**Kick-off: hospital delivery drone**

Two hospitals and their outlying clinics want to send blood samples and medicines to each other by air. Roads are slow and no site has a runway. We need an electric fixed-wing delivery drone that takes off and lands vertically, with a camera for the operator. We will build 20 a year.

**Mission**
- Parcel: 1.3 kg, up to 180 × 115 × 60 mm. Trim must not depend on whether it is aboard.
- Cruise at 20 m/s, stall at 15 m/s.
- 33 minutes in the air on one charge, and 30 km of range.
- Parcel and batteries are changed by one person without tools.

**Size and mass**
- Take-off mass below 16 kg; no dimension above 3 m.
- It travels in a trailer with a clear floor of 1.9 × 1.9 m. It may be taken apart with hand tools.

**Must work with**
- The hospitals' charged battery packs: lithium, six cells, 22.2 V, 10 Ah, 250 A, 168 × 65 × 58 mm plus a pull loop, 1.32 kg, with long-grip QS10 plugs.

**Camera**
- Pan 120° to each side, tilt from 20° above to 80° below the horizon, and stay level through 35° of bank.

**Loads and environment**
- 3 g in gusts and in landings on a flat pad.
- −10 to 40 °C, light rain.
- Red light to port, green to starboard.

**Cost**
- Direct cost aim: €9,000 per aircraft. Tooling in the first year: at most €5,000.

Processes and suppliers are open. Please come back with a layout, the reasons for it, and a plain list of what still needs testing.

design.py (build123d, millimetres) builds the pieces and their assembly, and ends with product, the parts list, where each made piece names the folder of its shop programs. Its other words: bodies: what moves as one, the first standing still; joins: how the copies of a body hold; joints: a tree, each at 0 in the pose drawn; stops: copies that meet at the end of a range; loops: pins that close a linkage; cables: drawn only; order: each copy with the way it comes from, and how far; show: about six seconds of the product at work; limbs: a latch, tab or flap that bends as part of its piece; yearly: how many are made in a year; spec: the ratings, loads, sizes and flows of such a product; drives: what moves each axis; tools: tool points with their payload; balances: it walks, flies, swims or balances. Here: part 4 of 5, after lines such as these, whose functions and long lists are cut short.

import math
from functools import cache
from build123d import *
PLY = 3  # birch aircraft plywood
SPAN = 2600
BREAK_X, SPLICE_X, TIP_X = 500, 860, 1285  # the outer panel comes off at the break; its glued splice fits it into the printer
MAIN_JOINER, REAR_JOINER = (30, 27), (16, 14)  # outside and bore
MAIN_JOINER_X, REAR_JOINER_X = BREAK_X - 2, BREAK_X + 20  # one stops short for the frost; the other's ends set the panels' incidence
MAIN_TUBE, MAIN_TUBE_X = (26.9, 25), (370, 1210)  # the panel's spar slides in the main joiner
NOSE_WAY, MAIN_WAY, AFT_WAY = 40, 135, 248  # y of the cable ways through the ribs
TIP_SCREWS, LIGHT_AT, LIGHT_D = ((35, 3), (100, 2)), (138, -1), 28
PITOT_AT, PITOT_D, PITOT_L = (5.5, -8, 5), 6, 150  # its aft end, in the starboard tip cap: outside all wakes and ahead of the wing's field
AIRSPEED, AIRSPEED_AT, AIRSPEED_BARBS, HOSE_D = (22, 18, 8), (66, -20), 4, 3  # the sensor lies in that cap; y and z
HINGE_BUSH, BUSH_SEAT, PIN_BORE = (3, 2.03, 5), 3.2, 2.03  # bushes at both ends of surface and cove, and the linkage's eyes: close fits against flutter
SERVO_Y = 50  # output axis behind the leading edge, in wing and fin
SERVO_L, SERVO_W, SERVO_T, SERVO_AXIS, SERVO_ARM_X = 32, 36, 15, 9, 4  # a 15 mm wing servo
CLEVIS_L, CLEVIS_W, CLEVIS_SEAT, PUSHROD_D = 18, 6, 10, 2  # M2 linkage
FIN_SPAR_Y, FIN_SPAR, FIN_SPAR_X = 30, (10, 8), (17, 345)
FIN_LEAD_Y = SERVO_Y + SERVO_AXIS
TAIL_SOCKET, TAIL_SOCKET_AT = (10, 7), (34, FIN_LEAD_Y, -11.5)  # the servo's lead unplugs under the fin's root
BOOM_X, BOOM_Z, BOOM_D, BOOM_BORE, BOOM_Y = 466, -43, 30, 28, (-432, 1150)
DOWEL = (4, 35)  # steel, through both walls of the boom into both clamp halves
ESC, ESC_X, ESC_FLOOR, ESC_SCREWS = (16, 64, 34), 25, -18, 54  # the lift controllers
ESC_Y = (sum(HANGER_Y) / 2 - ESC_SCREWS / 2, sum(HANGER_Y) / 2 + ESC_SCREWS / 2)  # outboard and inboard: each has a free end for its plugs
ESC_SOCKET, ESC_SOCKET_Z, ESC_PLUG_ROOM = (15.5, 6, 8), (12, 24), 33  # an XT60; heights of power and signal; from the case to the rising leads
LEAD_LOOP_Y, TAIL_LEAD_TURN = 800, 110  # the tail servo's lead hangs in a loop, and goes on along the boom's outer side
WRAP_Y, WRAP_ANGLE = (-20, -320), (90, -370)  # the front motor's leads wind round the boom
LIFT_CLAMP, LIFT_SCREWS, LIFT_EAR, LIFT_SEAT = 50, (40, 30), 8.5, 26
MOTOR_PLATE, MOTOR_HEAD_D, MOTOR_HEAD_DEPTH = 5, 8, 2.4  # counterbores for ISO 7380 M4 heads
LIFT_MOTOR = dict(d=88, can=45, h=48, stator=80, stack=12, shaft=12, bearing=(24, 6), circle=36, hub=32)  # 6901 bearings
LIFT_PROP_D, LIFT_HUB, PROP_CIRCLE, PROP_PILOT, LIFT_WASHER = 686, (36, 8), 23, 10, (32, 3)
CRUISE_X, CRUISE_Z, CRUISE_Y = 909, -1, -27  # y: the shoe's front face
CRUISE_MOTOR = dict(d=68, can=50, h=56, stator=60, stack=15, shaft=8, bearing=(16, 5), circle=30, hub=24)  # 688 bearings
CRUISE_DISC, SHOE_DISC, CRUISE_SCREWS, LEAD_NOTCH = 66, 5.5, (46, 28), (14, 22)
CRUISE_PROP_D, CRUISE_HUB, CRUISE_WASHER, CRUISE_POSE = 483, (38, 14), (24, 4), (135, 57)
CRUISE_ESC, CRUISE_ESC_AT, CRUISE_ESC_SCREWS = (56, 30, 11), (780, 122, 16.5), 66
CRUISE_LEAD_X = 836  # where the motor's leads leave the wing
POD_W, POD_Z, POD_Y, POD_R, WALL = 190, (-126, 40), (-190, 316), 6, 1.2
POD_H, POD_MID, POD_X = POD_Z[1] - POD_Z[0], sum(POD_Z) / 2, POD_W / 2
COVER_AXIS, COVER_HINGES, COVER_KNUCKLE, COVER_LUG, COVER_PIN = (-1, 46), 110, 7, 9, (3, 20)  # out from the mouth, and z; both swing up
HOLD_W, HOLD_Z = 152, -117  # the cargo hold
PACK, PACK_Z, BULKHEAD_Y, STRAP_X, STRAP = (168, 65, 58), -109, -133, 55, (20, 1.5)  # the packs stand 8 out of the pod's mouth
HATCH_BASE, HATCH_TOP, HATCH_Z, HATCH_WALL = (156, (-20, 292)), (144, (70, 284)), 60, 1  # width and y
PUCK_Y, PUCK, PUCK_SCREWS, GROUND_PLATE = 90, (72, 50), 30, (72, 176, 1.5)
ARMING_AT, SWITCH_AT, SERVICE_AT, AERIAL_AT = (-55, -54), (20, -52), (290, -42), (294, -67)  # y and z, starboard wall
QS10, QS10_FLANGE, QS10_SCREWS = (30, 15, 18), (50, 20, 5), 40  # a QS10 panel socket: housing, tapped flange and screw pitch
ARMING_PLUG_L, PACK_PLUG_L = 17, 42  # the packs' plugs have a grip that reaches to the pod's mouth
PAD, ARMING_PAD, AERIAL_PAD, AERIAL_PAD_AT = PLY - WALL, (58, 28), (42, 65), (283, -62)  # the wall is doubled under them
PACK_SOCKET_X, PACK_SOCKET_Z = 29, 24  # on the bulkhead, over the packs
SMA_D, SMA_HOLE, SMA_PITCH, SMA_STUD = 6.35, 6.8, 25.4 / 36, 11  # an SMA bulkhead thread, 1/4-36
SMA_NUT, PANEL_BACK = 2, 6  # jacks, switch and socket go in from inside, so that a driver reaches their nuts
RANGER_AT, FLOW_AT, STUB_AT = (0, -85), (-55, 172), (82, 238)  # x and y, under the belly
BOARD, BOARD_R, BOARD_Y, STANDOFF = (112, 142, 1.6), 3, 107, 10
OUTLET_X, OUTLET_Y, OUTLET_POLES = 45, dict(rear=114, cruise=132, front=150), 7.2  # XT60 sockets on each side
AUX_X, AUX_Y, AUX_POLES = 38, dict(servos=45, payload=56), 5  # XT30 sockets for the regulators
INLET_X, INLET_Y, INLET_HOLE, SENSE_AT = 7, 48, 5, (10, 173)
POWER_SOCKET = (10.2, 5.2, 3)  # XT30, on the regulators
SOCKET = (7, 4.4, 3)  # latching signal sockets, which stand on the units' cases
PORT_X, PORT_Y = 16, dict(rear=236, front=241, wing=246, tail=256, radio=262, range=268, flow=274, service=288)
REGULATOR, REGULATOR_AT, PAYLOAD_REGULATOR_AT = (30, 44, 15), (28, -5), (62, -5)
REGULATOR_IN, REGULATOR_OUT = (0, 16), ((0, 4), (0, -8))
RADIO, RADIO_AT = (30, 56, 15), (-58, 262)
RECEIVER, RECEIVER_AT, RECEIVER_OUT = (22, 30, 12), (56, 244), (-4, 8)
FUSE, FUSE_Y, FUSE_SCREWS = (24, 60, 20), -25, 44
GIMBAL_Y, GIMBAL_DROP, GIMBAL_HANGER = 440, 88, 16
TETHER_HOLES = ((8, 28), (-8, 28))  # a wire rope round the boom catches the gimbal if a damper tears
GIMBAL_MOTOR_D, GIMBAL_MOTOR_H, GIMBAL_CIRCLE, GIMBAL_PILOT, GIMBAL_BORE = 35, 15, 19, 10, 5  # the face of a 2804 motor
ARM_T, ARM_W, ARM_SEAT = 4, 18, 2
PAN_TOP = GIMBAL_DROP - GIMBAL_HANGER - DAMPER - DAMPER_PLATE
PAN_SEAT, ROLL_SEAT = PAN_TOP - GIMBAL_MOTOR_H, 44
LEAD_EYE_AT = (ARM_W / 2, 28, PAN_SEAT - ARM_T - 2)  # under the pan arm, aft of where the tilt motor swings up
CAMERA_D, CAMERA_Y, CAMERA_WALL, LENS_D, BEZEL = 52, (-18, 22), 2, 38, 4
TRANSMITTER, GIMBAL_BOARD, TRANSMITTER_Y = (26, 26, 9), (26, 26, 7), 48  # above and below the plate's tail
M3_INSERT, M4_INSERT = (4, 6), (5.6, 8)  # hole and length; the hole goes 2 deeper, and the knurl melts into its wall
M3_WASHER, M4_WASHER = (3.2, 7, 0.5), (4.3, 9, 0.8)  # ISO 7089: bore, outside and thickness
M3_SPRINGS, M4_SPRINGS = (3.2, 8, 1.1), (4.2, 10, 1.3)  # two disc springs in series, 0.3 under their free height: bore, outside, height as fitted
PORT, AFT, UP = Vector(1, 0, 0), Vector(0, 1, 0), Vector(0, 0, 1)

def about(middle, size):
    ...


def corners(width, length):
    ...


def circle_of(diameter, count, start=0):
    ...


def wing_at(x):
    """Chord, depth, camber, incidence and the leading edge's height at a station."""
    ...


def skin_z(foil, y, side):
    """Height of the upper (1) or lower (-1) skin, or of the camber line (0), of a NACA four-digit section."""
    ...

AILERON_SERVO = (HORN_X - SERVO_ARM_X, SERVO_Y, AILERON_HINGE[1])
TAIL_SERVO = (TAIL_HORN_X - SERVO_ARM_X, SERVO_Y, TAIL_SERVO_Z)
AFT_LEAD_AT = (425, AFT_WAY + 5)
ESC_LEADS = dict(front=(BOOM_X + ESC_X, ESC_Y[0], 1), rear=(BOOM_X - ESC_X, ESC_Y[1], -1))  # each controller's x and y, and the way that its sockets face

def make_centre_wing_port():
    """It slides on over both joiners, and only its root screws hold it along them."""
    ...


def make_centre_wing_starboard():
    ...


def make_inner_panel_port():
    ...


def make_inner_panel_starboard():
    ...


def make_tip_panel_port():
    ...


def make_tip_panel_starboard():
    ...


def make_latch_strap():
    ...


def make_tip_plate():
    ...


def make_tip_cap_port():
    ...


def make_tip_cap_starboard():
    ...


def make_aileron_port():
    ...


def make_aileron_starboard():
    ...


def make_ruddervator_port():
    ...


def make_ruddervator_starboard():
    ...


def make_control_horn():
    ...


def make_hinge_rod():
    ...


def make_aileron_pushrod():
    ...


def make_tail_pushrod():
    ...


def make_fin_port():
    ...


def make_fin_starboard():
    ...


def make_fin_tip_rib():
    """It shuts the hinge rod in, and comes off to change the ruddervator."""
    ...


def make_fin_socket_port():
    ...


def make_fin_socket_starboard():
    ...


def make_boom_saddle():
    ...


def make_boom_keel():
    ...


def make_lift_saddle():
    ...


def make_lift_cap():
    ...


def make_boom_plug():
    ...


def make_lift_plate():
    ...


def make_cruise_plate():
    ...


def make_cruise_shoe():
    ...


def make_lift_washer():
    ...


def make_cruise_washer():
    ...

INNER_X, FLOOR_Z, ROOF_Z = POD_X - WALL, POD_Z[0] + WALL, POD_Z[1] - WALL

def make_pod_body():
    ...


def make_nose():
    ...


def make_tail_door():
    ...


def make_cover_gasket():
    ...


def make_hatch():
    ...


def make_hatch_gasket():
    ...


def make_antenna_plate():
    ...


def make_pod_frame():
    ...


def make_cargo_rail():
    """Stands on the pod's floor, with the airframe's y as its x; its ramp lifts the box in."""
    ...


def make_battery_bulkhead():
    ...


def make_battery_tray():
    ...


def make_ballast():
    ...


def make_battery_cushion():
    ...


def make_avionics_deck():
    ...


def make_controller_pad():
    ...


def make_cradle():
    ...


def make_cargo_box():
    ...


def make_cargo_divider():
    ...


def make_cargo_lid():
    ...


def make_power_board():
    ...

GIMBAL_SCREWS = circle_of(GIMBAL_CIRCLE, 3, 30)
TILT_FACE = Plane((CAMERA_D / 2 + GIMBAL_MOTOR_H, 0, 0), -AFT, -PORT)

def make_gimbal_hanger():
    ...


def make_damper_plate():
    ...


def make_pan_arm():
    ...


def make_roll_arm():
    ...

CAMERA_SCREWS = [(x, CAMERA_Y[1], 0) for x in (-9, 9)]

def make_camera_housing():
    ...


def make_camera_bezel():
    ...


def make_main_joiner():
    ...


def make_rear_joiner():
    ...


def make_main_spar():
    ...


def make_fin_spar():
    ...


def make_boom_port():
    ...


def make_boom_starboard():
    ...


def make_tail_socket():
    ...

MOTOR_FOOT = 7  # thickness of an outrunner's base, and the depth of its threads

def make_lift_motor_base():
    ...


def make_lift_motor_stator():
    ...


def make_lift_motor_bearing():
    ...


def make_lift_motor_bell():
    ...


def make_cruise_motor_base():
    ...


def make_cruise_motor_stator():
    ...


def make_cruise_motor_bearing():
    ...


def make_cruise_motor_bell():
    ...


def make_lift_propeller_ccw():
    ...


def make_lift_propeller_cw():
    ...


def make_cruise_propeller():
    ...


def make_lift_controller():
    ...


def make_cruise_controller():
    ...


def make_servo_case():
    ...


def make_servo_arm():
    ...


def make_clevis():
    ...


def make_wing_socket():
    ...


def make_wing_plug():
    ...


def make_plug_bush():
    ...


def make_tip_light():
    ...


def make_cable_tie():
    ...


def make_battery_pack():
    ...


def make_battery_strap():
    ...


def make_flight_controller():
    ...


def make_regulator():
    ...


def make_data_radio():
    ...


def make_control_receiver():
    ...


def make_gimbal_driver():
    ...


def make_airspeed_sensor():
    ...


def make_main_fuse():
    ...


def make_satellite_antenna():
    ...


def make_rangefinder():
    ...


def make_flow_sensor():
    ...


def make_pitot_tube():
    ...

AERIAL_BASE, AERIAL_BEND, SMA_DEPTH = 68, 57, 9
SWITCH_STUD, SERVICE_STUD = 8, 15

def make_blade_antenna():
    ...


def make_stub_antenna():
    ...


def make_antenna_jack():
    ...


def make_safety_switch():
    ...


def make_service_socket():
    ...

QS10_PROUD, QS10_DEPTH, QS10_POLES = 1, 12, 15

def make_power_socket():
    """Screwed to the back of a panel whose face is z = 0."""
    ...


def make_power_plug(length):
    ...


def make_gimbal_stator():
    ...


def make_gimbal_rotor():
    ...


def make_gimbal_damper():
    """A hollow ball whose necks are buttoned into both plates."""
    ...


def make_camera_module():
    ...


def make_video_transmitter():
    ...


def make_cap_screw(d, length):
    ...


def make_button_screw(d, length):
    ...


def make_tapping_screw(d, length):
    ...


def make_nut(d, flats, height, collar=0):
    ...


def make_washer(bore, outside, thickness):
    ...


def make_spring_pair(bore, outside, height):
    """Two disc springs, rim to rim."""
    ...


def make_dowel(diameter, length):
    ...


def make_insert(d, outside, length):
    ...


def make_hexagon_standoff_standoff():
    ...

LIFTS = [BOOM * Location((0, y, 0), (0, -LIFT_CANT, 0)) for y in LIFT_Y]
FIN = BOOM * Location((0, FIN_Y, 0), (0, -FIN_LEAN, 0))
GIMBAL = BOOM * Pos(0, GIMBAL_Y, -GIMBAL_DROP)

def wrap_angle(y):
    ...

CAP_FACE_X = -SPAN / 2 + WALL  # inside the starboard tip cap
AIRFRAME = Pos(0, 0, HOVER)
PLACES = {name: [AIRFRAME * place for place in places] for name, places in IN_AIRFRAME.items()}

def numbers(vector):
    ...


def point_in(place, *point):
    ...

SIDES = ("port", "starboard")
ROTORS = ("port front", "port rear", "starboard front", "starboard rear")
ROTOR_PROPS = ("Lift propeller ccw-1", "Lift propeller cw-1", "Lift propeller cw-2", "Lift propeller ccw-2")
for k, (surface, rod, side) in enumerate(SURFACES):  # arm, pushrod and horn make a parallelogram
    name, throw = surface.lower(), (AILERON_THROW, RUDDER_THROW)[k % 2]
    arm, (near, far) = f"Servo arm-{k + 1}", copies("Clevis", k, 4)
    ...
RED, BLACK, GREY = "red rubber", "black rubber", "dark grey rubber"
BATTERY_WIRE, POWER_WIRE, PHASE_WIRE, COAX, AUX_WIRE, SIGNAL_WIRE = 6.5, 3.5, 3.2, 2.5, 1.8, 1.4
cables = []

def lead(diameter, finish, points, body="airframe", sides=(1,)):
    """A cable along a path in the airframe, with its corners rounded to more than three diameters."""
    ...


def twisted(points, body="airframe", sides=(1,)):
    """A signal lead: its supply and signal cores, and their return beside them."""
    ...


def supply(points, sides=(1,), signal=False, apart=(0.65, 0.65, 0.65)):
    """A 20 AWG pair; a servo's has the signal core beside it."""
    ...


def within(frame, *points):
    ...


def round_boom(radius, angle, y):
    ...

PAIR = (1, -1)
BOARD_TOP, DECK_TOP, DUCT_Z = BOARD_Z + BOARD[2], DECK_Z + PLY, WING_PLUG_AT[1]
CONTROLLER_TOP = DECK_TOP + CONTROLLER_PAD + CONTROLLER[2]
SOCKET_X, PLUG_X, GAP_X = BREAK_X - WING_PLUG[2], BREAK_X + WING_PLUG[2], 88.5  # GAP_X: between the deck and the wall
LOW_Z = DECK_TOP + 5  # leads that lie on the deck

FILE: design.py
ON_BOOM, THIN_ON_BOOM = BOOM_D / 2 + PHASE_WIRE / 2 + 0.2, BOOM_D / 2 + AUX_WIRE / 2 + 0.2


def to_controller(row, port, z):
    """The last two points of a lead that drops into one of the flight controller's sockets."""
    return [(row * PORT_X, PORT_Y[port], z), (row * PORT_X, PORT_Y[port], CONTROLLER_TOP)]


def beside_controller(x, port):
    """The same, for a lead that comes along the deck."""
    return [(x, PORT_Y[port], LOW_Z), (x, PORT_Y[port], 5), *to_controller(math.copysign(1, x), port, 5)]


def from_unit(at, sizes, socket, z):
    """The first two points of a lead that rises from a unit's socket."""
    return [(at[0] + socket[0], at[1] + socket[1], height) for height in (DECK_TOP + sizes[2], z)]


def into_controller(rotor, z, across=0):
    """The last three points of a lead that drops out of the wing into a lift controller's socket."""
    x, y, way = ESC_LEADS[rotor]
    power = z == ESC_SOCKET_Z[0]
    mouth, drop = ESC[1] / 2 + (ESC_SOCKET[1] if power else SOCKET[2]), ESC[1] / 2 + ESC_PLUG_ROOM - (0 if power else 6)
    return [(x + across, y + way * reach, height) for reach, height in ((drop, -5), (drop, BOOM_Z + ESC_FLOOR + z), (mouth, BOOM_Z + ESC_FLOOR + z))]


# Battery: each pack's own leads to its plug; behind the bulkhead, a link puts the packs in series
pack_y, plug_y, socket_y = BULKHEAD_Y - PACK[1], BULKHEAD_Y - QS10_PROUD - PACK_PLUG_L, BULKHEAD_Y + QS10[2]
(second_plus, second_minus), (first_plus, first_minus) = (about(x, QS10_POLES) for x in about(0, 2 * PACK_SOCKET_X))
for poles, z in (((first_plus, first_minus), PACK_Z + 15), ((second_plus, second_minus), PACK_Z + PACK[2] + 6)):
    for x, finish in zip(poles, (RED, BLACK)):
        lead(BATTERY_WIRE, finish, [(x, pack_y, z), (x, pack_y - 4, z + 16), (x, pack_y - 4, PACK_SOCKET_Z), (x, plug_y, PACK_SOCKET_Z)])
lead(BATTERY_WIRE, RED, [(x, y, PACK_SOCKET_Z) for x, y in ((first_plus, socket_y), (first_plus, socket_y + 25), (second_minus, socket_y + 25), (second_minus, socket_y))])
arming_x, arming_top, (arming_in, arming_out) = -POD_X - PAD + QS10[2] - 4, ARMING_AT[1] + QS10[1] / 2, about(ARMING_AT[0], QS10_POLES)
close_x, fuse_top = BATTERY_WIRE / 2 + 0.1, DECK_TOP + FUSE[2]

low_z = fuse_top + 4
lead(BATTERY_WIRE, RED, [(second_plus, socket_y, PACK_SOCKET_Z), (second_plus, arming_in, PACK_SOCKET_Z), (arming_x, arming_in, PACK_SOCKET_Z),
                         (arming_x, arming_in, arming_top)])
lead(BATTERY_WIRE, RED, [(x, arming_out, z) for x, z in ((arming_x, arming_top), (arming_x, PACK_SOCKET_Z), (-close_x, PACK_SOCKET_Z), (-close_x, fuse_top))])
for hand, finish, start in ((-1, RED, [(-close_x, FUSE_Y + FUSE[1] / 2, fuse_top - 5)]),
                            (1, BLACK, [(first_minus, socket_y, PACK_SOCKET_Z), (first_minus, -95, PACK_SOCKET_Z), (close_x, -62, low_z)])):
    lead(BATTERY_WIRE, finish, [*start, (hand * close_x, 26, low_z - 1), (hand * INLET_X, INLET_Y, BOARD_TOP)])  # low and side by side: 5 uT at the compass in hover

# Power and signals to the six motor controllers
esc_x, esc_y, esc_z = CRUISE_ESC_AT[0] - CRUISE_ESC[0] / 2, CRUISE_ESC_AT[1], CRUISE_ESC_AT[2] - 6
outlet_z = BOARD_TOP + 4
for side in PAIR:
    for branch, middle in OUTLET_Y.items():
        for y, finish in zip(about(middle, side * OUTLET_POLES), (BLACK, RED)):
            start = [(OUTLET_X, y, outlet_z), (66, y, outlet_z), (92, y, DUCT_Z)]
            if branch in ESC_LEADS:
                x, _, way = ESC_LEADS[branch]
                lead(POWER_WIRE, finish, [*start, (x - 21 + 6 * (way - 1), y, DUCT_Z - 1), *into_controller(branch, ESC_SOCKET_Z[0], way * (middle - y))], sides=[side])
            else:
                lead(POWER_WIRE, finish, [*start, (SOCKET_X, y, DUCT_Z)], sides=[side])
                close = (y + middle) / 2
                lead(POWER_WIRE, finish, [(PLUG_X, y, DUCT_Z), (545, y, DUCT_Z), (565, close, DUCT_Z), (728, close, DUCT_Z), (742, close, esc_z - 3),
                                          (esc_x, close, esc_z - 3)], sides=[side])
for rotor, gap_x, y, z in (("rear", 70, 122, -5), ("front", 74, 158, -4)):
    twisted([*to_controller(1, rotor, 9)[::-1], (gap_x, PORT_Y[rotor], 9), (gap_x, 172, 9), (gap_x, y, z + 6), (90, y, z), (ESC_LEADS[rotor][0] - 18, y, z),
             *into_controller(rotor, ESC_SOCKET_Z[1])], sides=PAIR)
twisted([*to_controller(1, "wing", 13)[::-1], (64, PORT_Y["wing"], 13), (64, 160, 13), (64, 124, 6),
         (470, 124, 6), (480, 124, 4), (SOCKET_X, 124, 4)], sides=PAIR)  # cruise controller and aileron
twisted([(PLUG_X, 124, DUCT_Z), (545, 124, DUCT_Z), (565, 127, DUCT_Z), (728, 127, DUCT_Z), (742, 127, esc_z - 3), (esc_x, 127, esc_z - 3)], sides=PAIR)

# Phase leads
for k in (-1, 0, 1):
    z, turn = BOOM_Z + 3.6 * k, 13 * k
    wrap = [round_boom(ON_BOOM + 0.4, wrap_angle(y) - turn, y) for y in range(WRAP_Y[0], WRAP_Y[1] - 1, -15)]
    foot, rim = LIFT_SEAT + MOTOR_PLATE + 4.5, LIFT_MOTOR["d"] / 2 - 0.5
    lead(PHASE_WIRE, BLACK, [(BOOM_X + 30, ESC_Y[0] - ESC[1] / 2, z), (BOOM_X + 30, 28, z), *wrap,
                             *within(LIFTS[0], (-3.6 * k, rim + 14, foot), (-3.6 * k, rim, foot))], sides=PAIR)
    hug = [round_boom(ON_BOOM, turn - 90, y) for y in (280, 380, 495, 530)]
    lead(PHASE_WIRE, BLACK, [(BOOM_X - 30, ESC_Y[1] + ESC[1] / 2, z), (BOOM_X - 30, 247, z), *hug[:2],
                             (BOOM_X - 28, GIMBAL_Y - 28, z), (BOOM_X - 28, GIMBAL_Y + 28, z), *hug[2:], round_boom(25, turn / 1.5 - 55, 552),
                             *within(LIFTS[1], (3.6 * k, -rim - 14, foot), (3.6 * k, -rim, foot))], sides=PAIR)
    y, x = esc_y + 4 * k, CRUISE_X - 3.4 * k
    lead(PHASE_WIRE, BLACK, [(esc_x + CRUISE_ESC[0] - 8, y, CRUISE_ESC_AT[2] - CRUISE_ESC[2]), (CRUISE_LEAD_X, y, -8), (CRUISE_LEAD_X, y, -29),
                             (x - 28, 40 + 3 * k, -31), (x, 0, -29), (x, CRUISE_Y - MOTOR_PLATE, CRUISE_Z - LEAD_NOTCH[1] - 5)], sides=PAIR)
twisted([(esc_x + CRUISE_ESC[0] - 14, esc_y, CRUISE_ESC_AT[2] - CRUISE_ESC[2]), (CRUISE_LEAD_X - 4, esc_y, -8), (CRUISE_LEAD_X - 4, esc_y, -26),
         (CRUISE_X - 28, 40, -27), (CRUISE_X, 0, -25), (CRUISE_X, CRUISE_Y - MOTOR_PLATE, CRUISE_Z - LEAD_NOTCH[1] - 1)], sides=PAIR)  # encoder

# Servos and lights
def to_wing_socket(lane, y, z):
    """Along the deck, under the spar and out through the centre wing."""
    return [(lane, 42, LOW_Z), (lane, 103, LOW_Z), (lane, 103, z), (84, y, z), (470, y, z), (480, y, 3), (SOCKET_X, y, 3)]


def to_boom(y, x, turn):
    """From the pod out through the aft way, and down onto the boom."""
    z = skin_z(wing_at(POD_X), y, 0)
    return [(84, y, z), (x - 25, y, z), (x, AFT_LEAD_AT[1], z), (x, AFT_LEAD_AT[1], -33), *[round_boom(THIN_ON_BOOM + 0.3, turn, at) for at in (280, 375)]]


servo_x, servo_y = AILERON_SERVO[0] - SERVO_L, SERVO_Y - SERVO_AXIS
supply([*from_unit(REGULATOR_AT, REGULATOR, REGULATOR_OUT[0], 0), (45, 14, 0), *to_wing_socket(70, 114, 6)], PAIR)
supply([(PLUG_X, 114, 3), (545, 114, 3), (545, 94, 21), (545, 64, 21), (545, servo_y, 4), (servo_x - 50, servo_y, 3), (servo_x - 33, servo_y, 1),
        (servo_x - 20, servo_y, -1), (servo_x - 11, servo_y, AILERON_SERVO[2] + 1.5), (servo_x, servo_y, AILERON_SERVO[2] + 1.5)], PAIR, signal=True)
for side in PAIR:  # both lights hang on the payload's regulator
    start = from_unit(PAYLOAD_REGULATOR_AT, REGULATOR, REGULATOR_OUT[1], 5)
    cross = [(52, 0, 5), (52, 22, 0)] if side > 0 else [(45, -22, 5), (-52, -22, 5), (-52, 22, 0)]
    supply([*start, *cross, *[(side * x, y, z) for x, y, z in to_wing_socket(66, 119, 7)]])
supply([(PLUG_X, 119, -2), (535, 119, -3), (560, LIGHT_AT[0] + 2, -3), (1240, LIGHT_AT[0] + 1, -1), (SPAN / 2 - 6, LIGHT_AT[0] + 1, -1)], PAIR)
tail_y, tail_x, tail_turn = AFT_WAY + 4, AFT_LEAD_AT[0] + 4, -120
tail = [*to_boom(tail_y, tail_x, tail_turn),
        *[round_boom(radius, tail_turn, y) for radius, y in ((38, GIMBAL_Y - 48), (38, GIMBAL_Y + 48), (16.3, 505), (16.3, 565), (32, 598), (32, 662), (16.3, 700), (16.3, 750))],
        round_boom(38, -160, LEAD_LOOP_Y - 12), round_boom(38, 160, LEAD_LOOP_Y + 12), *[round_boom(16.7, TAIL_LEAD_TURN, y) for y in (850, 1012)],
        *within(FIN, (22, -5, -21), *[(TAIL_SOCKET_AT[0], y, TAIL_SOCKET_AT[2] - drop) for y, drop in ((35, 24), (FIN_LEAD_Y, 24), (FIN_LEAD_Y, 8))])]
supply([*from_unit(REGULATOR_AT, REGULATOR, REGULATOR_OUT[1], 3), (45, 2, 3), (52, 20, 0), (78, 42, LOW_Z), (78, 222, LOW_Z), (74, tail_y, tail[0][2]), *tail], PAIR,
       apart=(0.65, 0.65, -0.65))
lead(SIGNAL_WIRE, GREY, [*to_controller(1, "tail", 6)[::-1], *[Vector(point) + (1.2, -1, -1.3) for point in ((72, tail_y, 5), (76, tail_y, tail[0][2]), *tail)]], sides=PAIR)
supply(within(FIN, *[(x, FIN_LEAD_Y, z) for x, z in ((TAIL_SOCKET_AT[0], TAIL_SOCKET_AT[2] + TAIL_SOCKET[1]), (TAIL_SOCKET_AT[0], 2), (54, -2.5),
                                                    (TAIL_SERVO[0] - SERVO_L, -2.5))]), PAIR, signal=True)
under_z, side_x = PAN_TOP - GIMBAL_BOARD[2] / 2, TRANSMITTER[0] / 2
for lay, start, y, x, turn, z, end_x, end_y in (
        (supply, [*from_unit(PAYLOAD_REGULATOR_AT, REGULATOR, REGULATOR_OUT[0], 2), (74, 20, 2), (74, 42, LOW_Z), (74, 222, LOW_Z), (72, AFT_WAY - 7, -12)],
         AFT_WAY - 7, AFT_LEAD_AT[0] - 4, -65, under_z, -side_x - POWER_SOCKET[2], TRANSMITTER_Y),
        (twisted, [*to_controller(1, "service", 10)[::-1], (70, AFT_WAY - 2, 10), (76, AFT_WAY - 2, -12)], AFT_WAY - 2, AFT_LEAD_AT[0], -58, PAN_TOP + 6, -side_x, TRANSMITTER_Y + 6)):
    lay([*start, *to_boom(y, x, turn), *[round_boom(40, turn - 10, at) for at in (392, GIMBAL_Y + end_y)],  # high beside the boom: at 55 up to starboard they are 17 or more above the middle of the picture
         *within(GIMBAL, (-42, end_y, z), (end_x, end_y, z))])

# Gimbal
twisted(within(GIMBAL, (0, 0, PAN_TOP - 1), (0, 0, PAN_SEAT + 3), (0, 0, PAN_SEAT - ARM_T - 2), (0, ROLL_SEAT + 2, PAN_SEAT - ARM_T - 2),
               (0, ROLL_SEAT + 12, 28), (0, ROLL_SEAT + 12, GIMBAL_MOTOR_D / 2)), "gimbal pan")
twisted(within(GIMBAL, (0, ROLL_SEAT + 12, 0), (0, ROLL_SEAT + 3, 0), (0, ROLL_SEAT - ARM_T - 3, 0), (26, ROLL_SEAT - ARM_T - 3, 0), (37, 27, 8),
               (37, 15.6, 8)), "gimbal roll")
camera_loop = [  # it branches from the lead under the pan arm, stands free from the eye on, and runs through the tilt shaft
    ("gimbal pan", (0, *LEAD_EYE_AT[1:]), PORT), ("gimbal pan", LEAD_EYE_AT, PORT),
    ("gimbal pan", (54, 30, 42), PORT), ("gimbal pan", (79, 12, 23), (0, -0.8, -0.6)),
    ("gimbal roll", TILT_FACE.origin + PORT * ARM_SEAT, -PORT), ("gimbal roll", (15, 0, 0), -PORT)]
cables.append({"d": 3.5, "finish": BLACK, "through": [[body, point_in(AIRFRAME * GIMBAL, *at), numbers(way)] for body, at, way in camera_loop]})
twisted(within(GIMBAL, (0, TRANSMITTER_Y - TRANSMITTER[1] / 2, PAN_TOP + 6), (0, 10, PAN_TOP + 7), (0, 0, PAN_TOP + 7), (0, 0, PAN_TOP - 1)))
twisted(within(GIMBAL, *[(x, TRANSMITTER_Y, z) for x, z in ((side_x, PAN_TOP + 7), (side_x + 9, PAN_TOP + 7), (side_x + 9, under_z), (side_x, under_z))]))
twisted(within(GIMBAL, (0, TRANSMITTER_Y - GIMBAL_BOARD[1] / 2 - SOCKET[2], under_z), (0, GIMBAL_MOTOR_D / 2, under_z)))
(near, far), tether_y = TETHER_HOLES, GIMBAL_Y + TETHER_HOLES[0][1]
lead(1.2, "stainless steel", [*within(GIMBAL, (*near, PAN_TOP - 1), (*near, PAN_TOP + 8)), *[round_boom(17.5, angle, tether_y) for angle in range(120, -121, -40)],
                           *within(GIMBAL, (*far, PAN_TOP + 8), (*far, PAN_TOP - 1))])

# Avionics
twisted([(*SENSE_AT, BOARD_TOP), (*SENSE_AT, 10), *to_controller(0.5, "rear", 10)], sides=PAIR)
for rail, at, sides in (("servos", REGULATOR_AT, PAIR), ("payload", PAYLOAD_REGULATOR_AT, (1,))):
    supply([(AUX_X, AUX_Y[rail], BOARD_TOP + 4), (AUX_X, AUX_Y[rail], 9), *from_unit(at, REGULATOR, REGULATOR_IN, 9)[::-1]], sides)
twisted([(0, PUCK_Y, HATCH_Z + 1), (0, PUCK_Y, 46), *to_controller(0, "wing", 46)])
twisted([*from_unit(RADIO_AT, RADIO, (0, 0), 5), *to_controller(-1, "radio", 5)])
twisted([*from_unit(RECEIVER_AT, RECEIVER, RECEIVER_OUT, 4), *to_controller(1, "radio", 4)])
lead(COAX, BLACK, [(RADIO_AT[0] - RADIO[0] / 2, 276, LOW_Z), (-GAP_X, 276, LOW_Z), (-GAP_X, 276, -45), (-78, 276, -55), (-78, 280, AERIAL_AT[1]),
                   (-78, *AERIAL_AT), (PANEL_BACK - INNER_X, *AERIAL_AT)])
lead(COAX, BLACK, [(RECEIVER_AT[0] + RECEIVER[0] / 2, STUB_AT[1], LOW_Z), (GAP_X, STUB_AT[1], LOW_Z), (GAP_X, STUB_AT[1], -70),
                   (*STUB_AT, -100), (*STUB_AT, FLOOR_Z + PANEL_BACK)])
twisted([(PANEL_BACK - INNER_X, *SERVICE_AT), (-78, *SERVICE_AT), (-78, 310, SERVICE_AT[1]), (-78, 310, 5), *to_controller(-1, "service", 5)])
twisted([(PANEL_BACK - INNER_X, *SWITCH_AT), (-78, *SWITCH_AT), (-78, 40, SWITCH_AT[1]), (-GAP_X, 55, -40), (-GAP_X, 55, LOW_Z), (-62, 62, LOW_Z),
         (-62, 222, LOW_Z), (-32, 226, LOW_Z), *beside_controller(-32, "range")])
twisted([(*FLOW_AT, POD_Z[0]), (*FLOW_AT, HOLD_Z - 2), (-GAP_X, FLOW_AT[1], HOLD_Z - 2), (-GAP_X, FLOW_AT[1] - 4, LOW_Z), (-66, FLOW_AT[1], LOW_Z),
         (-66, 226, LOW_Z), (-36, 230, LOW_Z), *beside_controller(-36, "flow")])
twisted([(*RANGER_AT, POD_Z[0]), (*RANGER_AT, HOLD_Z - 2), (GAP_X, RANGER_AT[1], HOLD_Z - 2), (GAP_X, RANGER_AT[1], LOW_Z), (81, -50, LOW_Z),
         (81, 20, LOW_Z), (62, 36, LOW_Z - 2), (62, 215, LOW_Z), (32, 224, LOW_Z), *beside_controller(32, "range")])
sensor_x, (sensor_y, sensor_z) = CAP_FACE_X + AIRSPEED[2] / 2, AIRSPEED_AT
twisted([(sensor_x, sensor_y + AIRSPEED[0] / 2 + SOCKET[2], sensor_z), (sensor_x, 112, sensor_z), (sensor_x + 2, LIGHT_AT[0] - 1.5, LIGHT_AT[1] - 1),
         (-1240, LIGHT_AT[0] - 1.5, LIGHT_AT[1] - 1), (-560, LIGHT_AT[0] + 2, 1), (-535, 139, 3), (-PLUG_X, 139, 3)])
twisted([(-SOCKET_X, 139, 3), (-470, 140, 6), (-60, 140, 6), (-60, 165, 16), (-60, 205, 16), *to_controller(1, "flow", 16)])
for rise in about(0, AIRSPEED_BARBS):  # hoses for total and static pressure
    pitot_x, z = -TIP_X - PLY - PITOT_AT[0], PITOT_AT[2] + 0.8 * rise
    lead(HOSE_D, "clear", [(pitot_x, PITOT_AT[1], z), (pitot_x, PITOT_AT[1] + 12, z), (sensor_x, 30, sensor_z + rise), (sensor_x, sensor_y - AIRSPEED[0] / 2 - 4, sensor_z + rise)])

# ---------------------------------------------------------------- pieces

ORANGE, WHITE = "#f2581c paint", "white paint"


def made(material, finish, *names):
    return {name: {"folder": name.lower().replace(" ", "_"), "material": material, "finish": finish} for name in names}


def handed(*names):
    return [f"{name} {side}" for name in names for side in SIDES]


def standard(size, *names, finish="stainless steel"):
    return {name: {"bought": size, "finish": finish} for name in names}


def locked(size, *names):
    """Machine screws that shake: a nylon patch on the thread holds them, and harms no plastic."""
    return standard(f"{size} with nylon patch thread lock", *names)


def unit(bought, material, finish, grams, threads=()):
    return {"bought": bought, "material": material, "finish": finish, "grams": grams, **({"threads": list(threads)} if threads else {})}


def carbon(name, sizes, length):
    grams = math.pi / 4 * (sizes[0] ** 2 - sizes[1] ** 2) * length * 1.55e-3
    return unit(f"carbon fibre tube {sizes[0]} x {sizes[1]} x {length}{name}", "carbon fibre", "dark grey plastic", round(grams))


def thread(d, pitch, points, way, length, male=False):
    return [{"male": male, "d": d, "pitch": pitch, "from": numbers(Vector(point)), "to": numbers(Vector(point) + way * length)} for point in points]


LIFT_UNIT = "brushless outrunner motor 8012, 120 KV, 44.4 V, 35 A, 1500 W, sensorless, two 6901 bearings"
CRUISE_UNIT = "brushless outrunner motor 6015, 170 KV, 44.4 V, 25 A, 1000 W, absolute encoder, magnetic parking detent, two drive pins, two 688 bearings"
GIMBAL_UNIT = "brushless gimbal motor 2804, 8 V, hollow shaft, with magnetic encoder"
SERVO_UNIT = "digital wing servo 36 x 15, 8 V, 1.2 N m, metal gears 250:1, magnetic encoder, plug-in lead"
WING_CONNECTOR = "blind-mating wing connector, 2 contacts of 40 A and 12 of 5 A, 60 V"
WING_PLUG_UNIT = f"{WING_CONNECTOR}, plug on two floating bushes"
REGULATOR_UNIT = "step-down regulator module, 60 V in, 8 V 8 A out, current-limited, potted, with XT30 sockets"

pieces = {
    **made("PA12", ORANGE, "Pod body", "Nose", "Tail door", "Hatch", "Cradle", "Boom saddle", "Boom keel", "Boom plug", "Lift saddle", "Lift cap",
           "Cruise shoe", *handed("Centre wing", "Tip cap", "Aileron", "Fin", "Fin socket", "Ruddervator")),
    **made("PA12", WHITE, *handed("Inner panel", "Tip panel")),
    **made("PA12", "black plastic", "Gimbal hanger", "Pan arm", "Roll arm", "Camera housing"),
    "Gimbal cap": {"folder": "lift_cap", "material": "PA12", "finish": "black plastic"},
    **made("plywood", "plywood", "Pod frame", "Battery bulkhead", "Battery tray", "Avionics deck", "Cargo rail", "Fin tip rib"),
    **made("plywood", WHITE, "Tip plate"),
    **made("foam", "dark grey foam", "Hatch gasket", "Cover gasket", "Controller pad", "Battery cushion"),  # closed-cell EPDM sponge
    **made("foam", "white foam", "Cargo box", "Cargo lid", "Cargo divider"),  # rigid expanded polypropylene
    **made("aluminium 6061-T6", "black anodised", "Lift plate", "Lift washer", "Antenna plate", "Damper plate"),
    **made("aluminium 6061-T6", "aluminium", "Cruise plate", "Cruise washer", "Camera bezel", "Latch strap", "Control horn"),
    **made("stainless steel 304", "stainless steel", "Hinge rod", "Aileron pushrod", "Tail pushrod", "Ballast"),
    **made("FR4", "green", "Power board"),

    "Main joiner": carbon("", MAIN_JOINER, 2 * MAIN_JOINER_X), "Rear joiner": carbon("", REAR_JOINER, 2 * REAR_JOINER_X),
    "Main spar": carbon("", MAIN_TUBE, MAIN_TUBE_X[1] - MAIN_TUBE_X[0]),
    "Fin spar": carbon("", FIN_SPAR, FIN_SPAR_X[1] - FIN_SPAR_X[0]),
    **{f"Boom {side}": carbon(f", drilled for {side}", (BOOM_D, BOOM_BORE), BOOM_Y[1] - BOOM_Y[0]) for side in SIDES},

    "Lift motor base": unit(LIFT_UNIT, "aluminium 7075", "black anodised", 70, thread(4, 0.7, circle_of(LIFT_MOTOR["circle"], 4), UP, MOTOR_FOOT)),
    "Lift motor stator": unit(LIFT_UNIT, "copper on silicon steel", "copper", 170),
    "Lift motor bearing": unit(LIFT_UNIT, "stainless steel", "stainless steel", 10),
    "Lift motor bell": unit(LIFT_UNIT, "aluminium and steel", "black anodised", 130,
                            thread(3, 0.5, [(x, y, LIFT_MOTOR["h"]) for x, y in circle_of(PROP_CIRCLE, 4, 45)], -UP, 6)),
    "Cruise motor base": unit(CRUISE_UNIT, "aluminium 7075", "black anodised", 45, thread(4, 0.7, circle_of(CRUISE_MOTOR["circle"], 4, 45), UP, MOTOR_FOOT)),
    "Cruise motor stator": unit(CRUISE_UNIT, "copper on silicon steel", "copper", 130),
    "Cruise motor bearing": unit(CRUISE_UNIT, "stainless steel", "stainless steel", 4),
    "Cruise motor bell": unit(CRUISE_UNIT, "aluminium and steel", "black anodised", 110, thread(8, 1.25, [(0, 0, CRUISE_MOTOR["h"] + 12)], UP, 18, True)),
    "Lift propeller ccw": unit("carbon propeller 27 x 8.8 inch, CCW", "carbon fibre", "dark grey plastic", 78),
    "Lift propeller cw": unit("carbon propeller 27 x 8.8 inch, CW", "carbon fibre", "dark grey plastic", 78),
    "Cruise propeller": unit("thin electric propeller 19 x 10 inch, CCW, with two drive pin holes", "PA6-GF30", "#9a9284 plastic", 82),
    "Lift controller": unit("brushless speed controller 12S, 60 A, potted, with sealed sockets", "aluminium", "black anodised", 62,
                            thread(3, 0.5, [(0, y, 0) for y in about(0, ESC_SCREWS)], UP, 6)),
    "Cruise controller": unit("brushless speed controller 12S, 40 A, potted, flanged, with sockets and propeller parking", "aluminium", "black anodised", 42),
    "Servo case": unit(SERVO_UNIT, "aluminium", "black anodised", 31), "Servo arm": unit(SERVO_UNIT, "aluminium", "aluminium", 4),
    "Clevis": unit("nylon clevis M2", "PA6-GF30", "black plastic", 0.6, thread(2, 0.4, [(0, CLEVIS_L, 0)], -AFT, CLEVIS_L - CLEVIS_SEAT + 1)),
    "Wing socket": unit(f"{WING_CONNECTOR}, socket", "PBT-GF30", "black plastic", 8),
    "Wing plug": unit(WING_PLUG_UNIT, "PBT-GF30", "black plastic", 9), "Plug bush": unit(WING_PLUG_UNIT, "stainless steel", "stainless steel", 0.4),
    "Tail socket": unit("sealed panel socket for a servo, 3 pins, 30 V 4 A, with its pigtail", "PBT-GF30", "black plastic", 2),
    "Hinge bush": unit("miniature plain bush 2 x 3 x 5, brass", "brass", "brass", 0.2),
    "Tip light port": unit("LED position light 8 V 1 W, red", "PC", "dark grey plastic", 9),
    "Tip light starboard": unit("LED position light 8 V 1 W, green", "PC", "dark grey plastic", 9),
    "Lift clamp spring": unit("two disc springs 8 x 3.2 x 0.5 in series, stainless, 360 N", "stainless steel", "stainless steel", 0.3),
    "Hanger spring": unit("two disc springs 10 x 4.2 x 0.6 in series, stainless, 500 N", "stainless steel", "stainless steel", 0.6),
    **{name: unit("heat-set insert M4 x 8, brass, 6.3 over the knurl, for a hole of 5.6", "brass", "brass", 1, thread(4, 0.7, [(0, 0, 0)], -UP, M4_INSERT[1]))
       for name in ("Root insert", "Hanger insert")},
    "Cable tie": unit("cable tie 3.6 x 200, nylon, UV-proof, 180 N", "PA6", "black plastic", 0.7),

    "Battery pack": unit("lithium polymer battery 6S, 22.2 V, 10 Ah, 25 C, with protection, thermistor and pull loop", "lithium polymer", "#23406e plastic", 1320),
    "Battery plug": unit("QS10 plug with a long grip, on the battery's leads, 60 V 180 A", "PA6", "black plastic", 26),
    "Battery strap": {**unit("battery strap 20 x 500 with buckle", "fabric", "black fabric", 10), "flexible": True},
    **{name: unit("QS10 panel socket with tapped flange, 60 V 180 A", "PA6", "black plastic", 24,
                  thread(3, 0.5, [(x, 0, -PLY) for x in about(0, QS10_SCREWS)], -UP, QS10_FLANGE[2])) for name in ("Arming socket", "Battery socket")},
    "Arming plug": unit("QS10-S anti-spark plug with a wire loop, 60 V 180 A", "PA6", "#f2581c plastic", 26),
    "Main fuse": unit("MIDI fuse 175 A 58 V in a covered holder with M5 studs", "PA6-GF30", "black plastic", 38,
                      thread(3, 0.5, [(0, y, 0) for y in about(0, FUSE_SCREWS)], UP, 6)),
    "Flight controller": unit("flight controller 5 V 1.2 W, with two supply inputs, two inertial sensors, barometer and 16 outputs", "PC", "black plastic", 55),
    **{name: unit(REGULATOR_UNIT, "aluminium", "black anodised", 28) for name in ("Servo regulator", "Payload regulator")},
    "Data radio": unit("data link radio module 5 V 0.7 W", "PC", "black plastic", 30),
    "Control receiver": unit("control receiver 2.4 GHz, 5 V 0.15 W", "PC", "black plastic", 8),
    "Gimbal driver": unit("three-axis gimbal driver module 8 V, 3 x 1.5 A", "PC", "black plastic", 14),
    "Airspeed sensor": unit("differential pressure airspeed sensor with compass, CAN bus, 5 V 0.15 W", "PC", "black plastic", 5),
    "Pitot tube": unit("pitot-static tube 6 x 150, for two hoses", "aluminium", "aluminium", 7),
    "Satellite antenna": unit("satellite receiver and compass with helix antenna and base seal, 5 V 0.3 W", "ASA", "#3a3a40 plastic", 75,
                              thread(3, 0.5, corners(PUCK_SCREWS, PUCK_SCREWS), UP, 7)),
    "Rangefinder": unit("infrared rangefinder 5 V 0.35 W", "PC", "black plastic", 16),
    "Flow sensor": unit("optical flow sensor 5 V 0.15 W", "PC", "black plastic", 10),
    "Blade antenna": unit("hinged blade antenna 900 MHz with an SMA plug", "ASA", "black plastic", 25, thread(SMA_D, SMA_PITCH, [(0, 0, 0)], UP, SMA_DEPTH)),
    "Stub antenna": unit("stub antenna 2.4 GHz with an SMA plug", "ASA", "black plastic", 4, thread(SMA_D, SMA_PITCH, [(0, 0, 0)], UP, SMA_DEPTH)),
    "Antenna jack": unit("SMA bulkhead jack, rear mount, sealed", "brass", "brass", 3, thread(SMA_D, SMA_PITCH, [(0, 0, 0)], UP, SMA_STUD, True)),
    "Antenna nut": unit("SMA panel nut 1/4-36, 8 across flats, with thread lock", "brass", "brass", 0.4, thread(SMA_D, SMA_PITCH, [(0, 0, 0)], UP, SMA_NUT)),
    "Safety switch": unit("lit safety push button 5 V, sealed, M8 x 0.75", "aluminium", "black anodised", 5,
                          thread(8, 0.75, [(0, 0, 0)], UP, SWITCH_STUD, True)),
    "Service socket": unit("sealed data socket, 4 pins, 30 V, M8 x 0.75", "brass", "black plastic", 7, thread(8, 0.75, [(0, 0, 0)], UP, SERVICE_STUD, True)),
    **{name: unit("hexagon standoff M3 x 10, female-female, 5.5 across flats, brass", "brass", "brass", 1.6,
                  thread(3, 0.5, [(0, 0, 0), (0, 0, STANDOFF / 2)], UP, STANDOFF / 2)) for name in ("Standoff", "Pan stop")},

    "Gimbal stator": unit(GIMBAL_UNIT, "aluminium and copper", "black anodised", 22, thread(2, 0.4, GIMBAL_SCREWS, UP, 3.5)),
    "Gimbal rotor": unit(GIMBAL_UNIT, "aluminium and steel", "black anodised", 16,
                         thread(2, 0.4, [(x, y, GIMBAL_MOTOR_H) for x, y in GIMBAL_SCREWS], -UP, 3.5)),
    "Gimbal damper": {**unit("hollow gimbal damping ball 14 x 12, silicone 30 Shore A, 0.75 N/mm, for holes of 6.5", "silicone", "black rubber", 1), "flexible": True},
    "Camera module": unit("camera module with lens and inertial sensor, 8 V 2 W", "aluminium and glass", "black plastic", 48,
                          thread(2, 0.4, [(x, CAMERA_Y[1] - CAMERA_WALL, z) for x, _, z in CAMERA_SCREWS], -AFT, 4)),
    "Video transmitter": unit("video transmitter 5.8 GHz, 8 V 3 W, with mushroom antenna", "PC", "black plastic", 26),

    **locked("ISO4762 M2x5", "Stator screw", "Rotor screw", "Camera screw"), **locked("ISO4762 M3x10", "Cruise plate screw"),
    **locked("ISO4762 M3x16", "Hub screw", "Gimbal clamp screw"), **locked("ISO4762 M3x40", "Lift clamp screw"),
    **locked("ISO4762 M4x16", "Root screw"), **locked("ISO4762 M4x35", "Hanger screw"),
    **locked("ISO7380 M3x6", "Board screw", "Pan stop screw"), **locked("ISO7380 M4x8", "Lift motor screw", "Cruise motor screw"),
    **locked("ISO7380 M3x8", "Hatch screw", "Antenna screw", "Latch screw", "Controller screw", "Deck screw", "Socket screw"),
    **standard("ISO4762 M2x10", "Clevis screw"), **standard("ISO4762 M3x45", "Fin bolt"), **standard("ISO4762 M4x55", "Shoe bolt"),
    **standard("TAPPING 2.2x9.5", "Servo screw", "Fin tip screw", "Plug screw"), **standard("TAPPING 2.9x9.5", "Cruise controller screw"),
    **standard("TAPPING 2.9x13", "Tip screw"), **standard("TAPPING 2.9x16", "Cradle screw"),
    **standard("ISO10511 M2", "Clevis nut"), **standard("ISO10511 M3", "Fin nut"), **standard("ISO10511 M4", "Shoe nut"),
    **standard("ISO7040 M8", "Cruise nut"), **standard("ISO4032 M2", "Pushrod nut"), **standard("ISO4035 M8x0.75", "Panel nut"),
    **standard("ISO7089 M3", "Lift clamp washer", "Gimbal clamp washer", "Cruise plate washer", "Fin washer"),
    **standard("ISO7089 M4", "Hanger washer", "Shoe washer"),
    **standard("INSERT M3x6", "Hatch insert", "Latch insert", "Gimbal insert", finish="brass"),
    **standard("ISO2338 4x35", "Boom dowel"), **standard("ISO2338 3x20", "Cover pin"),
}


def flight(lift, cruise, **others):
    moves = {f"{rotor} lift rotor": lift * (360 if "ccw" in prop else -360) for rotor, prop in zip(ROTORS, ROTOR_PROPS)}
    moves.update({f"{side} cruise propeller": cruise * 360 - (pose if others.get("parked") else 0) for side, pose in zip(SIDES, CRUISE_POSE)})
    for side, hand in zip(SIDES, PAIR):
        moves[f"aileron {side} servo"] = hand * others.get("roll", 0)
        moves[f"ruddervator {side} servo"] = others.get("pitch", 0)
    moves.update({f"gimbal {axis}": angle for axis, angle in zip(("pan", "roll", "tilt"), others.get("camera", (0, 0, 0)))})
    return {"move": moves, "seconds": 1.3, "steady": True}


if __name__ == "__main__":
    assembly = Compound(children=[
        *[place * make_pod_body() for place in PLACES["Pod body"]],  # Pod body
        *[place * make_nose() for place in PLACES["Nose"]],  # Nose
        *[place * make_tail_door() for place in PLACES["Tail door"]],  # Tail door
        *[place * make_cover_gasket() for place in PLACES["Cover gasket"]],  # Cover gasket
        *[place * make_dowel(*COVER_PIN) for place in PLACES["Cover pin"]],  # Cover pin
        *[place * make_hatch() for place in PLACES["Hatch"]],  # Hatch
        *[place * make_hatch_gasket() for place in PLACES["Hatch gasket"]],  # Hatch gasket
        *[place * make_pod_frame() for place in PLACES["Pod frame"]],  # Pod frame
        *[place * make_battery_bulkhead() for place in PLACES["Battery bulkhead"]],  # Battery bulkhead
        *[place * make_battery_tray() for place in PLACES["Battery tray"]],  # Battery tray
        *[place * make_ballast() for place in PLACES["Ballast"]],  # Ballast
        *[place * make_battery_cushion() for place in PLACES["Battery cushion"]],  # Battery cushion
        *[place * make_battery_pack() for place in PLACES["Battery pack"]],  # Battery pack
        *[place * make_battery_strap() for place in PLACES["Battery strap"]],  # Battery strap
        *[place * make_cargo_rail() for place in PLACES["Cargo rail"]],  # Cargo rail
        *[place * make_cargo_box() for place in PLACES["Cargo box"]],  # Cargo box
        *[place * make_cargo_lid() for place in PLACES["Cargo lid"]],  # Cargo lid
        *[place * make_cargo_divider() for place in PLACES["Cargo divider"]],  # Cargo divider
        *[place * make_cradle() for place in PLACES["Cradle"]],  # Cradle
        *[place * make_tapping_screw(2.9, 16) for place in PLACES["Cradle screw"]],  # Cradle screw
        *[place * make_insert(3, *M3_INSERT) for place in PLACES["Hatch insert"]],  # Hatch insert
        *[place * make_button_screw(3, 8) for place in PLACES["Hatch screw"]],  # Hatch screw
        *[place * make_antenna_plate() for place in PLACES["Antenna plate"]],  # Antenna plate
        *[place * make_satellite_antenna() for place in PLACES["Satellite antenna"]],  # Satellite antenna
        *[place * make_button_screw(3, 8) for place in PLACES["Antenna screw"]],  # Antenna screw
        *[place * make_blade_antenna() for place in PLACES["Blade antenna"]],  # Blade antenna
        *[place * make_stub_antenna() for place in PLACES["Stub antenna"]],  # Stub antenna
        *[place * make_antenna_jack() for place in PLACES["Antenna jack"]],  # Antenna jack
        *[place * make_nut(SMA_D, 8, SMA_NUT) for place in PLACES["Antenna nut"]],  # Antenna nut
        *[place * make_safety_switch() for place in PLACES["Safety switch"]],  # Safety switch
        *[place * make_service_socket() for place in PLACES["Service socket"]],  # Service socket
        *[place * make_nut(8, 13, 4) for place in PLACES["Panel nut"]],  # Panel nut
        *[place * make_power_socket() for place in PLACES["Arming socket"]],  # Arming socket
        *[place * make_power_plug(ARMING_PLUG_L) for place in PLACES["Arming plug"]],  # Arming plug
        *[place * make_power_socket() for place in PLACES["Battery socket"]],  # Battery socket
        *[place * make_power_plug(PACK_PLUG_L) for place in PLACES["Battery plug"]],  # Battery plug
        *[place * make_button_screw(3, 8) for place in PLACES["Socket screw"]],  # Socket screw
        *[place * make_pitot_tube() for place in PLACES["Pitot tube"]],  # Pitot tube
        *[place * make_rangefinder() for place in PLACES["Rangefinder"]],  # Rangefinder
        *[place * make_flow_sensor() for place in PLACES["Flow sensor"]],  # Flow sensor
        *[place * make_avionics_deck() for place in PLACES["Avionics deck"]],  # Avionics deck
        *[place * make_hexagon_standoff_standoff() for place in PLACES["Standoff"]],  # Standoff
        *[place * make_main_fuse() for place in PLACES["Main fuse"]],  # Main fuse
        *[place * make_button_screw(3, 8) for place in PLACES["Deck screw"]],  # Deck screw
        *[place * make_power_board() for place in PLACES["Power board"]],  # Power board
        *[place * make_button_screw(3, 6) for place in PLACES["Board screw"]],  # Board screw
        *[place * make_controller_pad() for place in PLACES["Controller pad"]],  # Controller pad
        *[place * make_flight_controller() for place in PLACES["Flight controller"]],  # Flight controller
        *[place * make_regulator() for place in PLACES["Servo regulator"]],  # Servo regulator
        *[place * make_regulator() for place in PLACES["Payload regulator"]],  # Payload regulator
        *[place * make_data_radio() for place in PLACES["Data radio"]],  # Data radio
        *[place * make_control_receiver() for place in PLACES["Control receiver"]],  # Control receiver
        *[place * make_airspeed_sensor() for place in PLACES["Airspeed sensor"]],  # Airspeed sensor
        *[place * make_main_joiner() for place in PLACES["Main joiner"]],  # Main joiner
        *[place * make_rear_joiner() for place in PLACES["Rear joiner"]],  # Rear joiner
        *[place * make_centre_wing_port() for place in PLACES["Centre wing port"]],  # Centre wing port
        *[place * make_centre_wing_starboard() for place in PLACES["Centre wing starboard"]],  # Centre wing starboard
        *[place * make_insert(4, *M4_INSERT) for place in PLACES["Root insert"]],  # Root insert
        *[place * make_cap_screw(4, 16) for place in PLACES["Root screw"]],  # Root screw
        *[place * make_wing_socket() for place in PLACES["Wing socket"]],  # Wing socket
        *[place * make_wing_plug() for place in PLACES["Wing plug"]],  # Wing plug
        *[place * make_plug_bush() for place in PLACES["Plug bush"]],  # Plug bush
        *[place * make_tapping_screw(2.2, 9.5) for place in PLACES["Plug screw"]],  # Plug screw
        *[place * make_insert(3, *M3_INSERT) for place in PLACES["Latch insert"]],  # Latch insert
        *[place * make_latch_strap() for place in PLACES["Latch strap"]],  # Latch strap
        *[place * make_button_screw(3, 8) for place in PLACES["Latch screw"]],  # Latch screw
        *[place * make_inner_panel_port() for place in PLACES["Inner panel port"]],  # Inner panel port
        *[place * make_inner_panel_starboard() for place in PLACES["Inner panel starboard"]],  # Inner panel starboard

        *[place * make_tip_panel_port() for place in PLACES["Tip panel port"]],  # Tip panel port
        *[place * make_tip_panel_starboard() for place in PLACES["Tip panel starboard"]],  # Tip panel starboard
        *[place * make_main_spar() for place in PLACES["Main spar"]],  # Main spar
        *[place * make_tip_plate() for place in PLACES["Tip plate"]],  # Tip plate
        *[place * make_tip_cap_port() for place in PLACES["Tip cap port"]],  # Tip cap port
        *[place * make_tip_cap_starboard() for place in PLACES["Tip cap starboard"]],  # Tip cap starboard
        *[place * make_tapping_screw(2.9, 13) for place in PLACES["Tip screw"]],  # Tip screw
        *[place * make_tip_light() for place in PLACES["Tip light port"]],  # Tip light port
        *[place * make_tip_light() for place in PLACES["Tip light starboard"]],  # Tip light starboard
        *[place * make_aileron_port() for place in PLACES["Aileron port"]],  # Aileron port
        *[place * make_aileron_starboard() for place in PLACES["Aileron starboard"]],  # Aileron starboard
        *[place * make_ruddervator_port() for place in PLACES["Ruddervator port"]],  # Ruddervator port
        *[place * make_ruddervator_starboard() for place in PLACES["Ruddervator starboard"]],  # Ruddervator starboard
        *[place * make_hinge_rod() for place in PLACES["Hinge rod"]],  # Hinge rod
        *[place * make_washer(HINGE_BUSH[1], HINGE_BUSH[0], HINGE_BUSH[2]) for place in PLACES["Hinge bush"]],  # Hinge bush
        *[place * make_control_horn() for place in PLACES["Control horn"]],  # Control horn
        *[place * make_servo_case() for place in PLACES["Servo case"]],  # Servo case
        *[place * make_servo_arm() for place in PLACES["Servo arm"]],  # Servo arm
        *[place * make_tapping_screw(2.2, 9.5) for place in PLACES["Servo screw"]],  # Servo screw
        *[place * make_aileron_pushrod() for place in PLACES["Aileron pushrod"]],  # Aileron pushrod
        *[place * make_tail_pushrod() for place in PLACES["Tail pushrod"]],  # Tail pushrod
        *[place * make_clevis() for place in PLACES["Clevis"]],  # Clevis
        *[place * make_nut(2, 4, 1.6) for place in PLACES["Pushrod nut"]],  # Pushrod nut
        *[place * make_cap_screw(2, 10) for place in PLACES["Clevis screw"]],  # Clevis screw
        *[place * make_nut(2, 4, 1.6, 0.6) for place in PLACES["Clevis nut"]],  # Clevis nut
        *[place * make_fin_port() for place in PLACES["Fin port"]],  # Fin port
        *[place * make_fin_starboard() for place in PLACES["Fin starboard"]],  # Fin starboard
        *[place * make_fin_socket_port() for place in PLACES["Fin socket port"]],  # Fin socket port
        *[place * make_fin_socket_starboard() for place in PLACES["Fin socket starboard"]],  # Fin socket starboard
        *[place * make_fin_spar() for place in PLACES["Fin spar"]],  # Fin spar
        *[place * make_tail_socket() for place in PLACES["Tail socket"]],  # Tail socket
        *[place * make_fin_tip_rib() for place in PLACES["Fin tip rib"]],  # Fin tip rib
        *[place * make_tapping_screw(2.2, 9.5) for place in PLACES["Fin tip screw"]],  # Fin tip screw
        *[place * make_washer(*M3_WASHER) for place in PLACES["Fin washer"]],  # Fin washer
        *[place * make_nut(3, 5.5, 2.4, 1.6) for place in PLACES["Fin nut"]],  # Fin nut
        *[place * make_cap_screw(3, 45) for place in PLACES["Fin bolt"]],  # Fin bolt
        *[place * make_boom_port() for place in PLACES["Boom port"]],  # Boom port
        *[place * make_boom_starboard() for place in PLACES["Boom starboard"]],  # Boom starboard
        *[place * make_boom_plug() for place in PLACES["Boom plug"]],  # Boom plug
        *[place * make_dowel(*DOWEL) for place in PLACES["Boom dowel"]],  # Boom dowel
        *[place * make_boom_saddle() for place in PLACES["Boom saddle"]],  # Boom saddle
        *[place * make_boom_keel() for place in PLACES["Boom keel"]],  # Boom keel
        *[place * make_insert(4, *M4_INSERT) for place in PLACES["Hanger insert"]],  # Hanger insert
        *[place * make_washer(*M4_WASHER) for place in PLACES["Hanger washer"]],  # Hanger washer
        *[place * make_spring_pair(*M4_SPRINGS) for place in PLACES["Hanger spring"]],  # Hanger spring
        *[place * make_cap_screw(4, 35) for place in PLACES["Hanger screw"]],  # Hanger screw
        *[place * make_lift_controller() for place in PLACES["Lift controller"]],  # Lift controller
        *[place * make_button_screw(3, 8) for place in PLACES["Controller screw"]],  # Controller screw
        *[place * make_cable_tie() for place in PLACES["Cable tie"]],  # Cable tie
        *[place * make_lift_saddle() for place in PLACES["Lift saddle"]],  # Lift saddle
        *[place * make_lift_cap() for place in PLACES["Lift cap"]],  # Lift cap
        *[place * make_lift_plate() for place in PLACES["Lift plate"]],  # Lift plate
        *[place * make_washer(*M3_WASHER) for place in PLACES["Lift clamp washer"]],  # Lift clamp washer
        *[place * make_spring_pair(*M3_SPRINGS) for place in PLACES["Lift clamp spring"]],  # Lift clamp spring
        *[place * make_cap_screw(3, 40) for place in PLACES["Lift clamp screw"]],  # Lift clamp screw
        *[place * make_button_screw(4, 8) for place in PLACES["Lift motor screw"]],  # Lift motor screw
        *[place * make_lift_motor_base() for place in PLACES["Lift motor base"]],  # Lift motor base
        *[place * make_lift_motor_stator() for place in PLACES["Lift motor stator"]],  # Lift motor stator
        *[place * make_lift_motor_bell() for place in PLACES["Lift motor bell"]],  # Lift motor bell
        *[place * make_lift_motor_bearing() for place in PLACES["Lift motor bearing"]],  # Lift motor bearing
        *[place * make_lift_propeller_ccw() for place in PLACES["Lift propeller ccw"]],  # Lift propeller ccw
        *[place * make_lift_propeller_cw() for place in PLACES["Lift propeller cw"]],  # Lift propeller cw
        *[place * make_lift_washer() for place in PLACES["Lift washer"]],  # Lift washer
        *[place * make_cap_screw(3, 16) for place in PLACES["Hub screw"]],  # Hub screw
        *[place * make_cruise_shoe() for place in PLACES["Cruise shoe"]],  # Cruise shoe
        *[place * make_cruise_plate() for place in PLACES["Cruise plate"]],  # Cruise plate
        *[place * make_washer(*M4_WASHER) for place in PLACES["Shoe washer"]],  # Shoe washer
        *[place * make_nut(4, 7, 3.2, 1.8) for place in PLACES["Shoe nut"]],  # Shoe nut
        *[place * make_cap_screw(4, 55) for place in PLACES["Shoe bolt"]],  # Shoe bolt
        *[place * make_washer(*M3_WASHER) for place in PLACES["Cruise plate washer"]],  # Cruise plate washer
        *[place * make_cap_screw(3, 10) for place in PLACES["Cruise plate screw"]],  # Cruise plate screw
        *[place * make_button_screw(4, 8) for place in PLACES["Cruise motor screw"]],  # Cruise motor screw
        *[place * make_cruise_motor_base() for place in PLACES["Cruise motor base"]],  # Cruise motor base
        *[place * make_cruise_motor_stator() for place in PLACES["Cruise motor stator"]],  # Cruise motor stator
        *[place * make_cruise_motor_bell() for place in PLACES["Cruise motor bell"]],  # Cruise motor bell
        *[place * make_cruise_motor_bearing() for place in PLACES["Cruise motor bearing"]],  # Cruise motor bearing
        *[place * make_cruise_propeller() for place in PLACES["Cruise propeller"]],  # Cruise propeller
        *[place * make_cruise_washer() for place in PLACES["Cruise washer"]],  # Cruise washer
        *[place * make_nut(8, 13, 6.8, 2.4) for place in PLACES["Cruise nut"]],  # Cruise nut
        *[place * make_cruise_controller() for place in PLACES["Cruise controller"]],  # Cruise controller
        *[place * make_tapping_screw(2.9, 9.5) for place in PLACES["Cruise controller screw"]],  # Cruise controller screw
        *[place * make_lift_cap() for place in PLACES["Gimbal cap"]],  # Gimbal cap
        *[place * make_gimbal_hanger() for place in PLACES["Gimbal hanger"]],  # Gimbal hanger
        *[place * make_insert(3, *M3_INSERT) for place in PLACES["Gimbal insert"]],  # Gimbal insert
        *[place * make_washer(*M3_WASHER) for place in PLACES["Gimbal clamp washer"]],  # Gimbal clamp washer
        *[place * make_cap_screw(3, 16) for place in PLACES["Gimbal clamp screw"]],  # Gimbal clamp screw
        *[place * make_gimbal_damper() for place in PLACES["Gimbal damper"]],  # Gimbal damper
        *[place * make_damper_plate() for place in PLACES["Damper plate"]],  # Damper plate
        *[place * make_hexagon_standoff_standoff() for place in PLACES["Pan stop"]],  # Pan stop
        *[place * make_button_screw(3, 6) for place in PLACES["Pan stop screw"]],  # Pan stop screw
        *[place * make_video_transmitter() for place in PLACES["Video transmitter"]],  # Video transmitter
        *[place * make_gimbal_driver() for place in PLACES["Gimbal driver"]],  # Gimbal driver
        *[place * make_gimbal_stator() for place in PLACES["Gimbal stator"]],  # Gimbal stator
        *[place * make_gimbal_rotor() for place in PLACES["Gimbal rotor"]],  # Gimbal rotor
        *[place * make_cap_screw(2, 5) for place in PLACES["Stator screw"]],  # Stator screw
        *[place * make_cap_screw(2, 5) for place in PLACES["Rotor screw"]],  # Rotor screw
        *[place * make_pan_arm() for place in PLACES["Pan arm"]],  # Pan arm
        *[place * make_roll_arm() for place in PLACES["Roll arm"]],  # Roll arm
        *[place * make_camera_housing() for place in PLACES["Camera housing"]],  # Camera housing
        *[place * make_camera_module() for place in PLACES["Camera module"]],  # Camera module
        *[place * make_cap_screw(2, 5) for place in PLACES["Camera screw"]],  # Camera screw
        *[place * make_camera_bezel() for place in PLACES["Camera bezel"]],  # Camera bezel
    ])
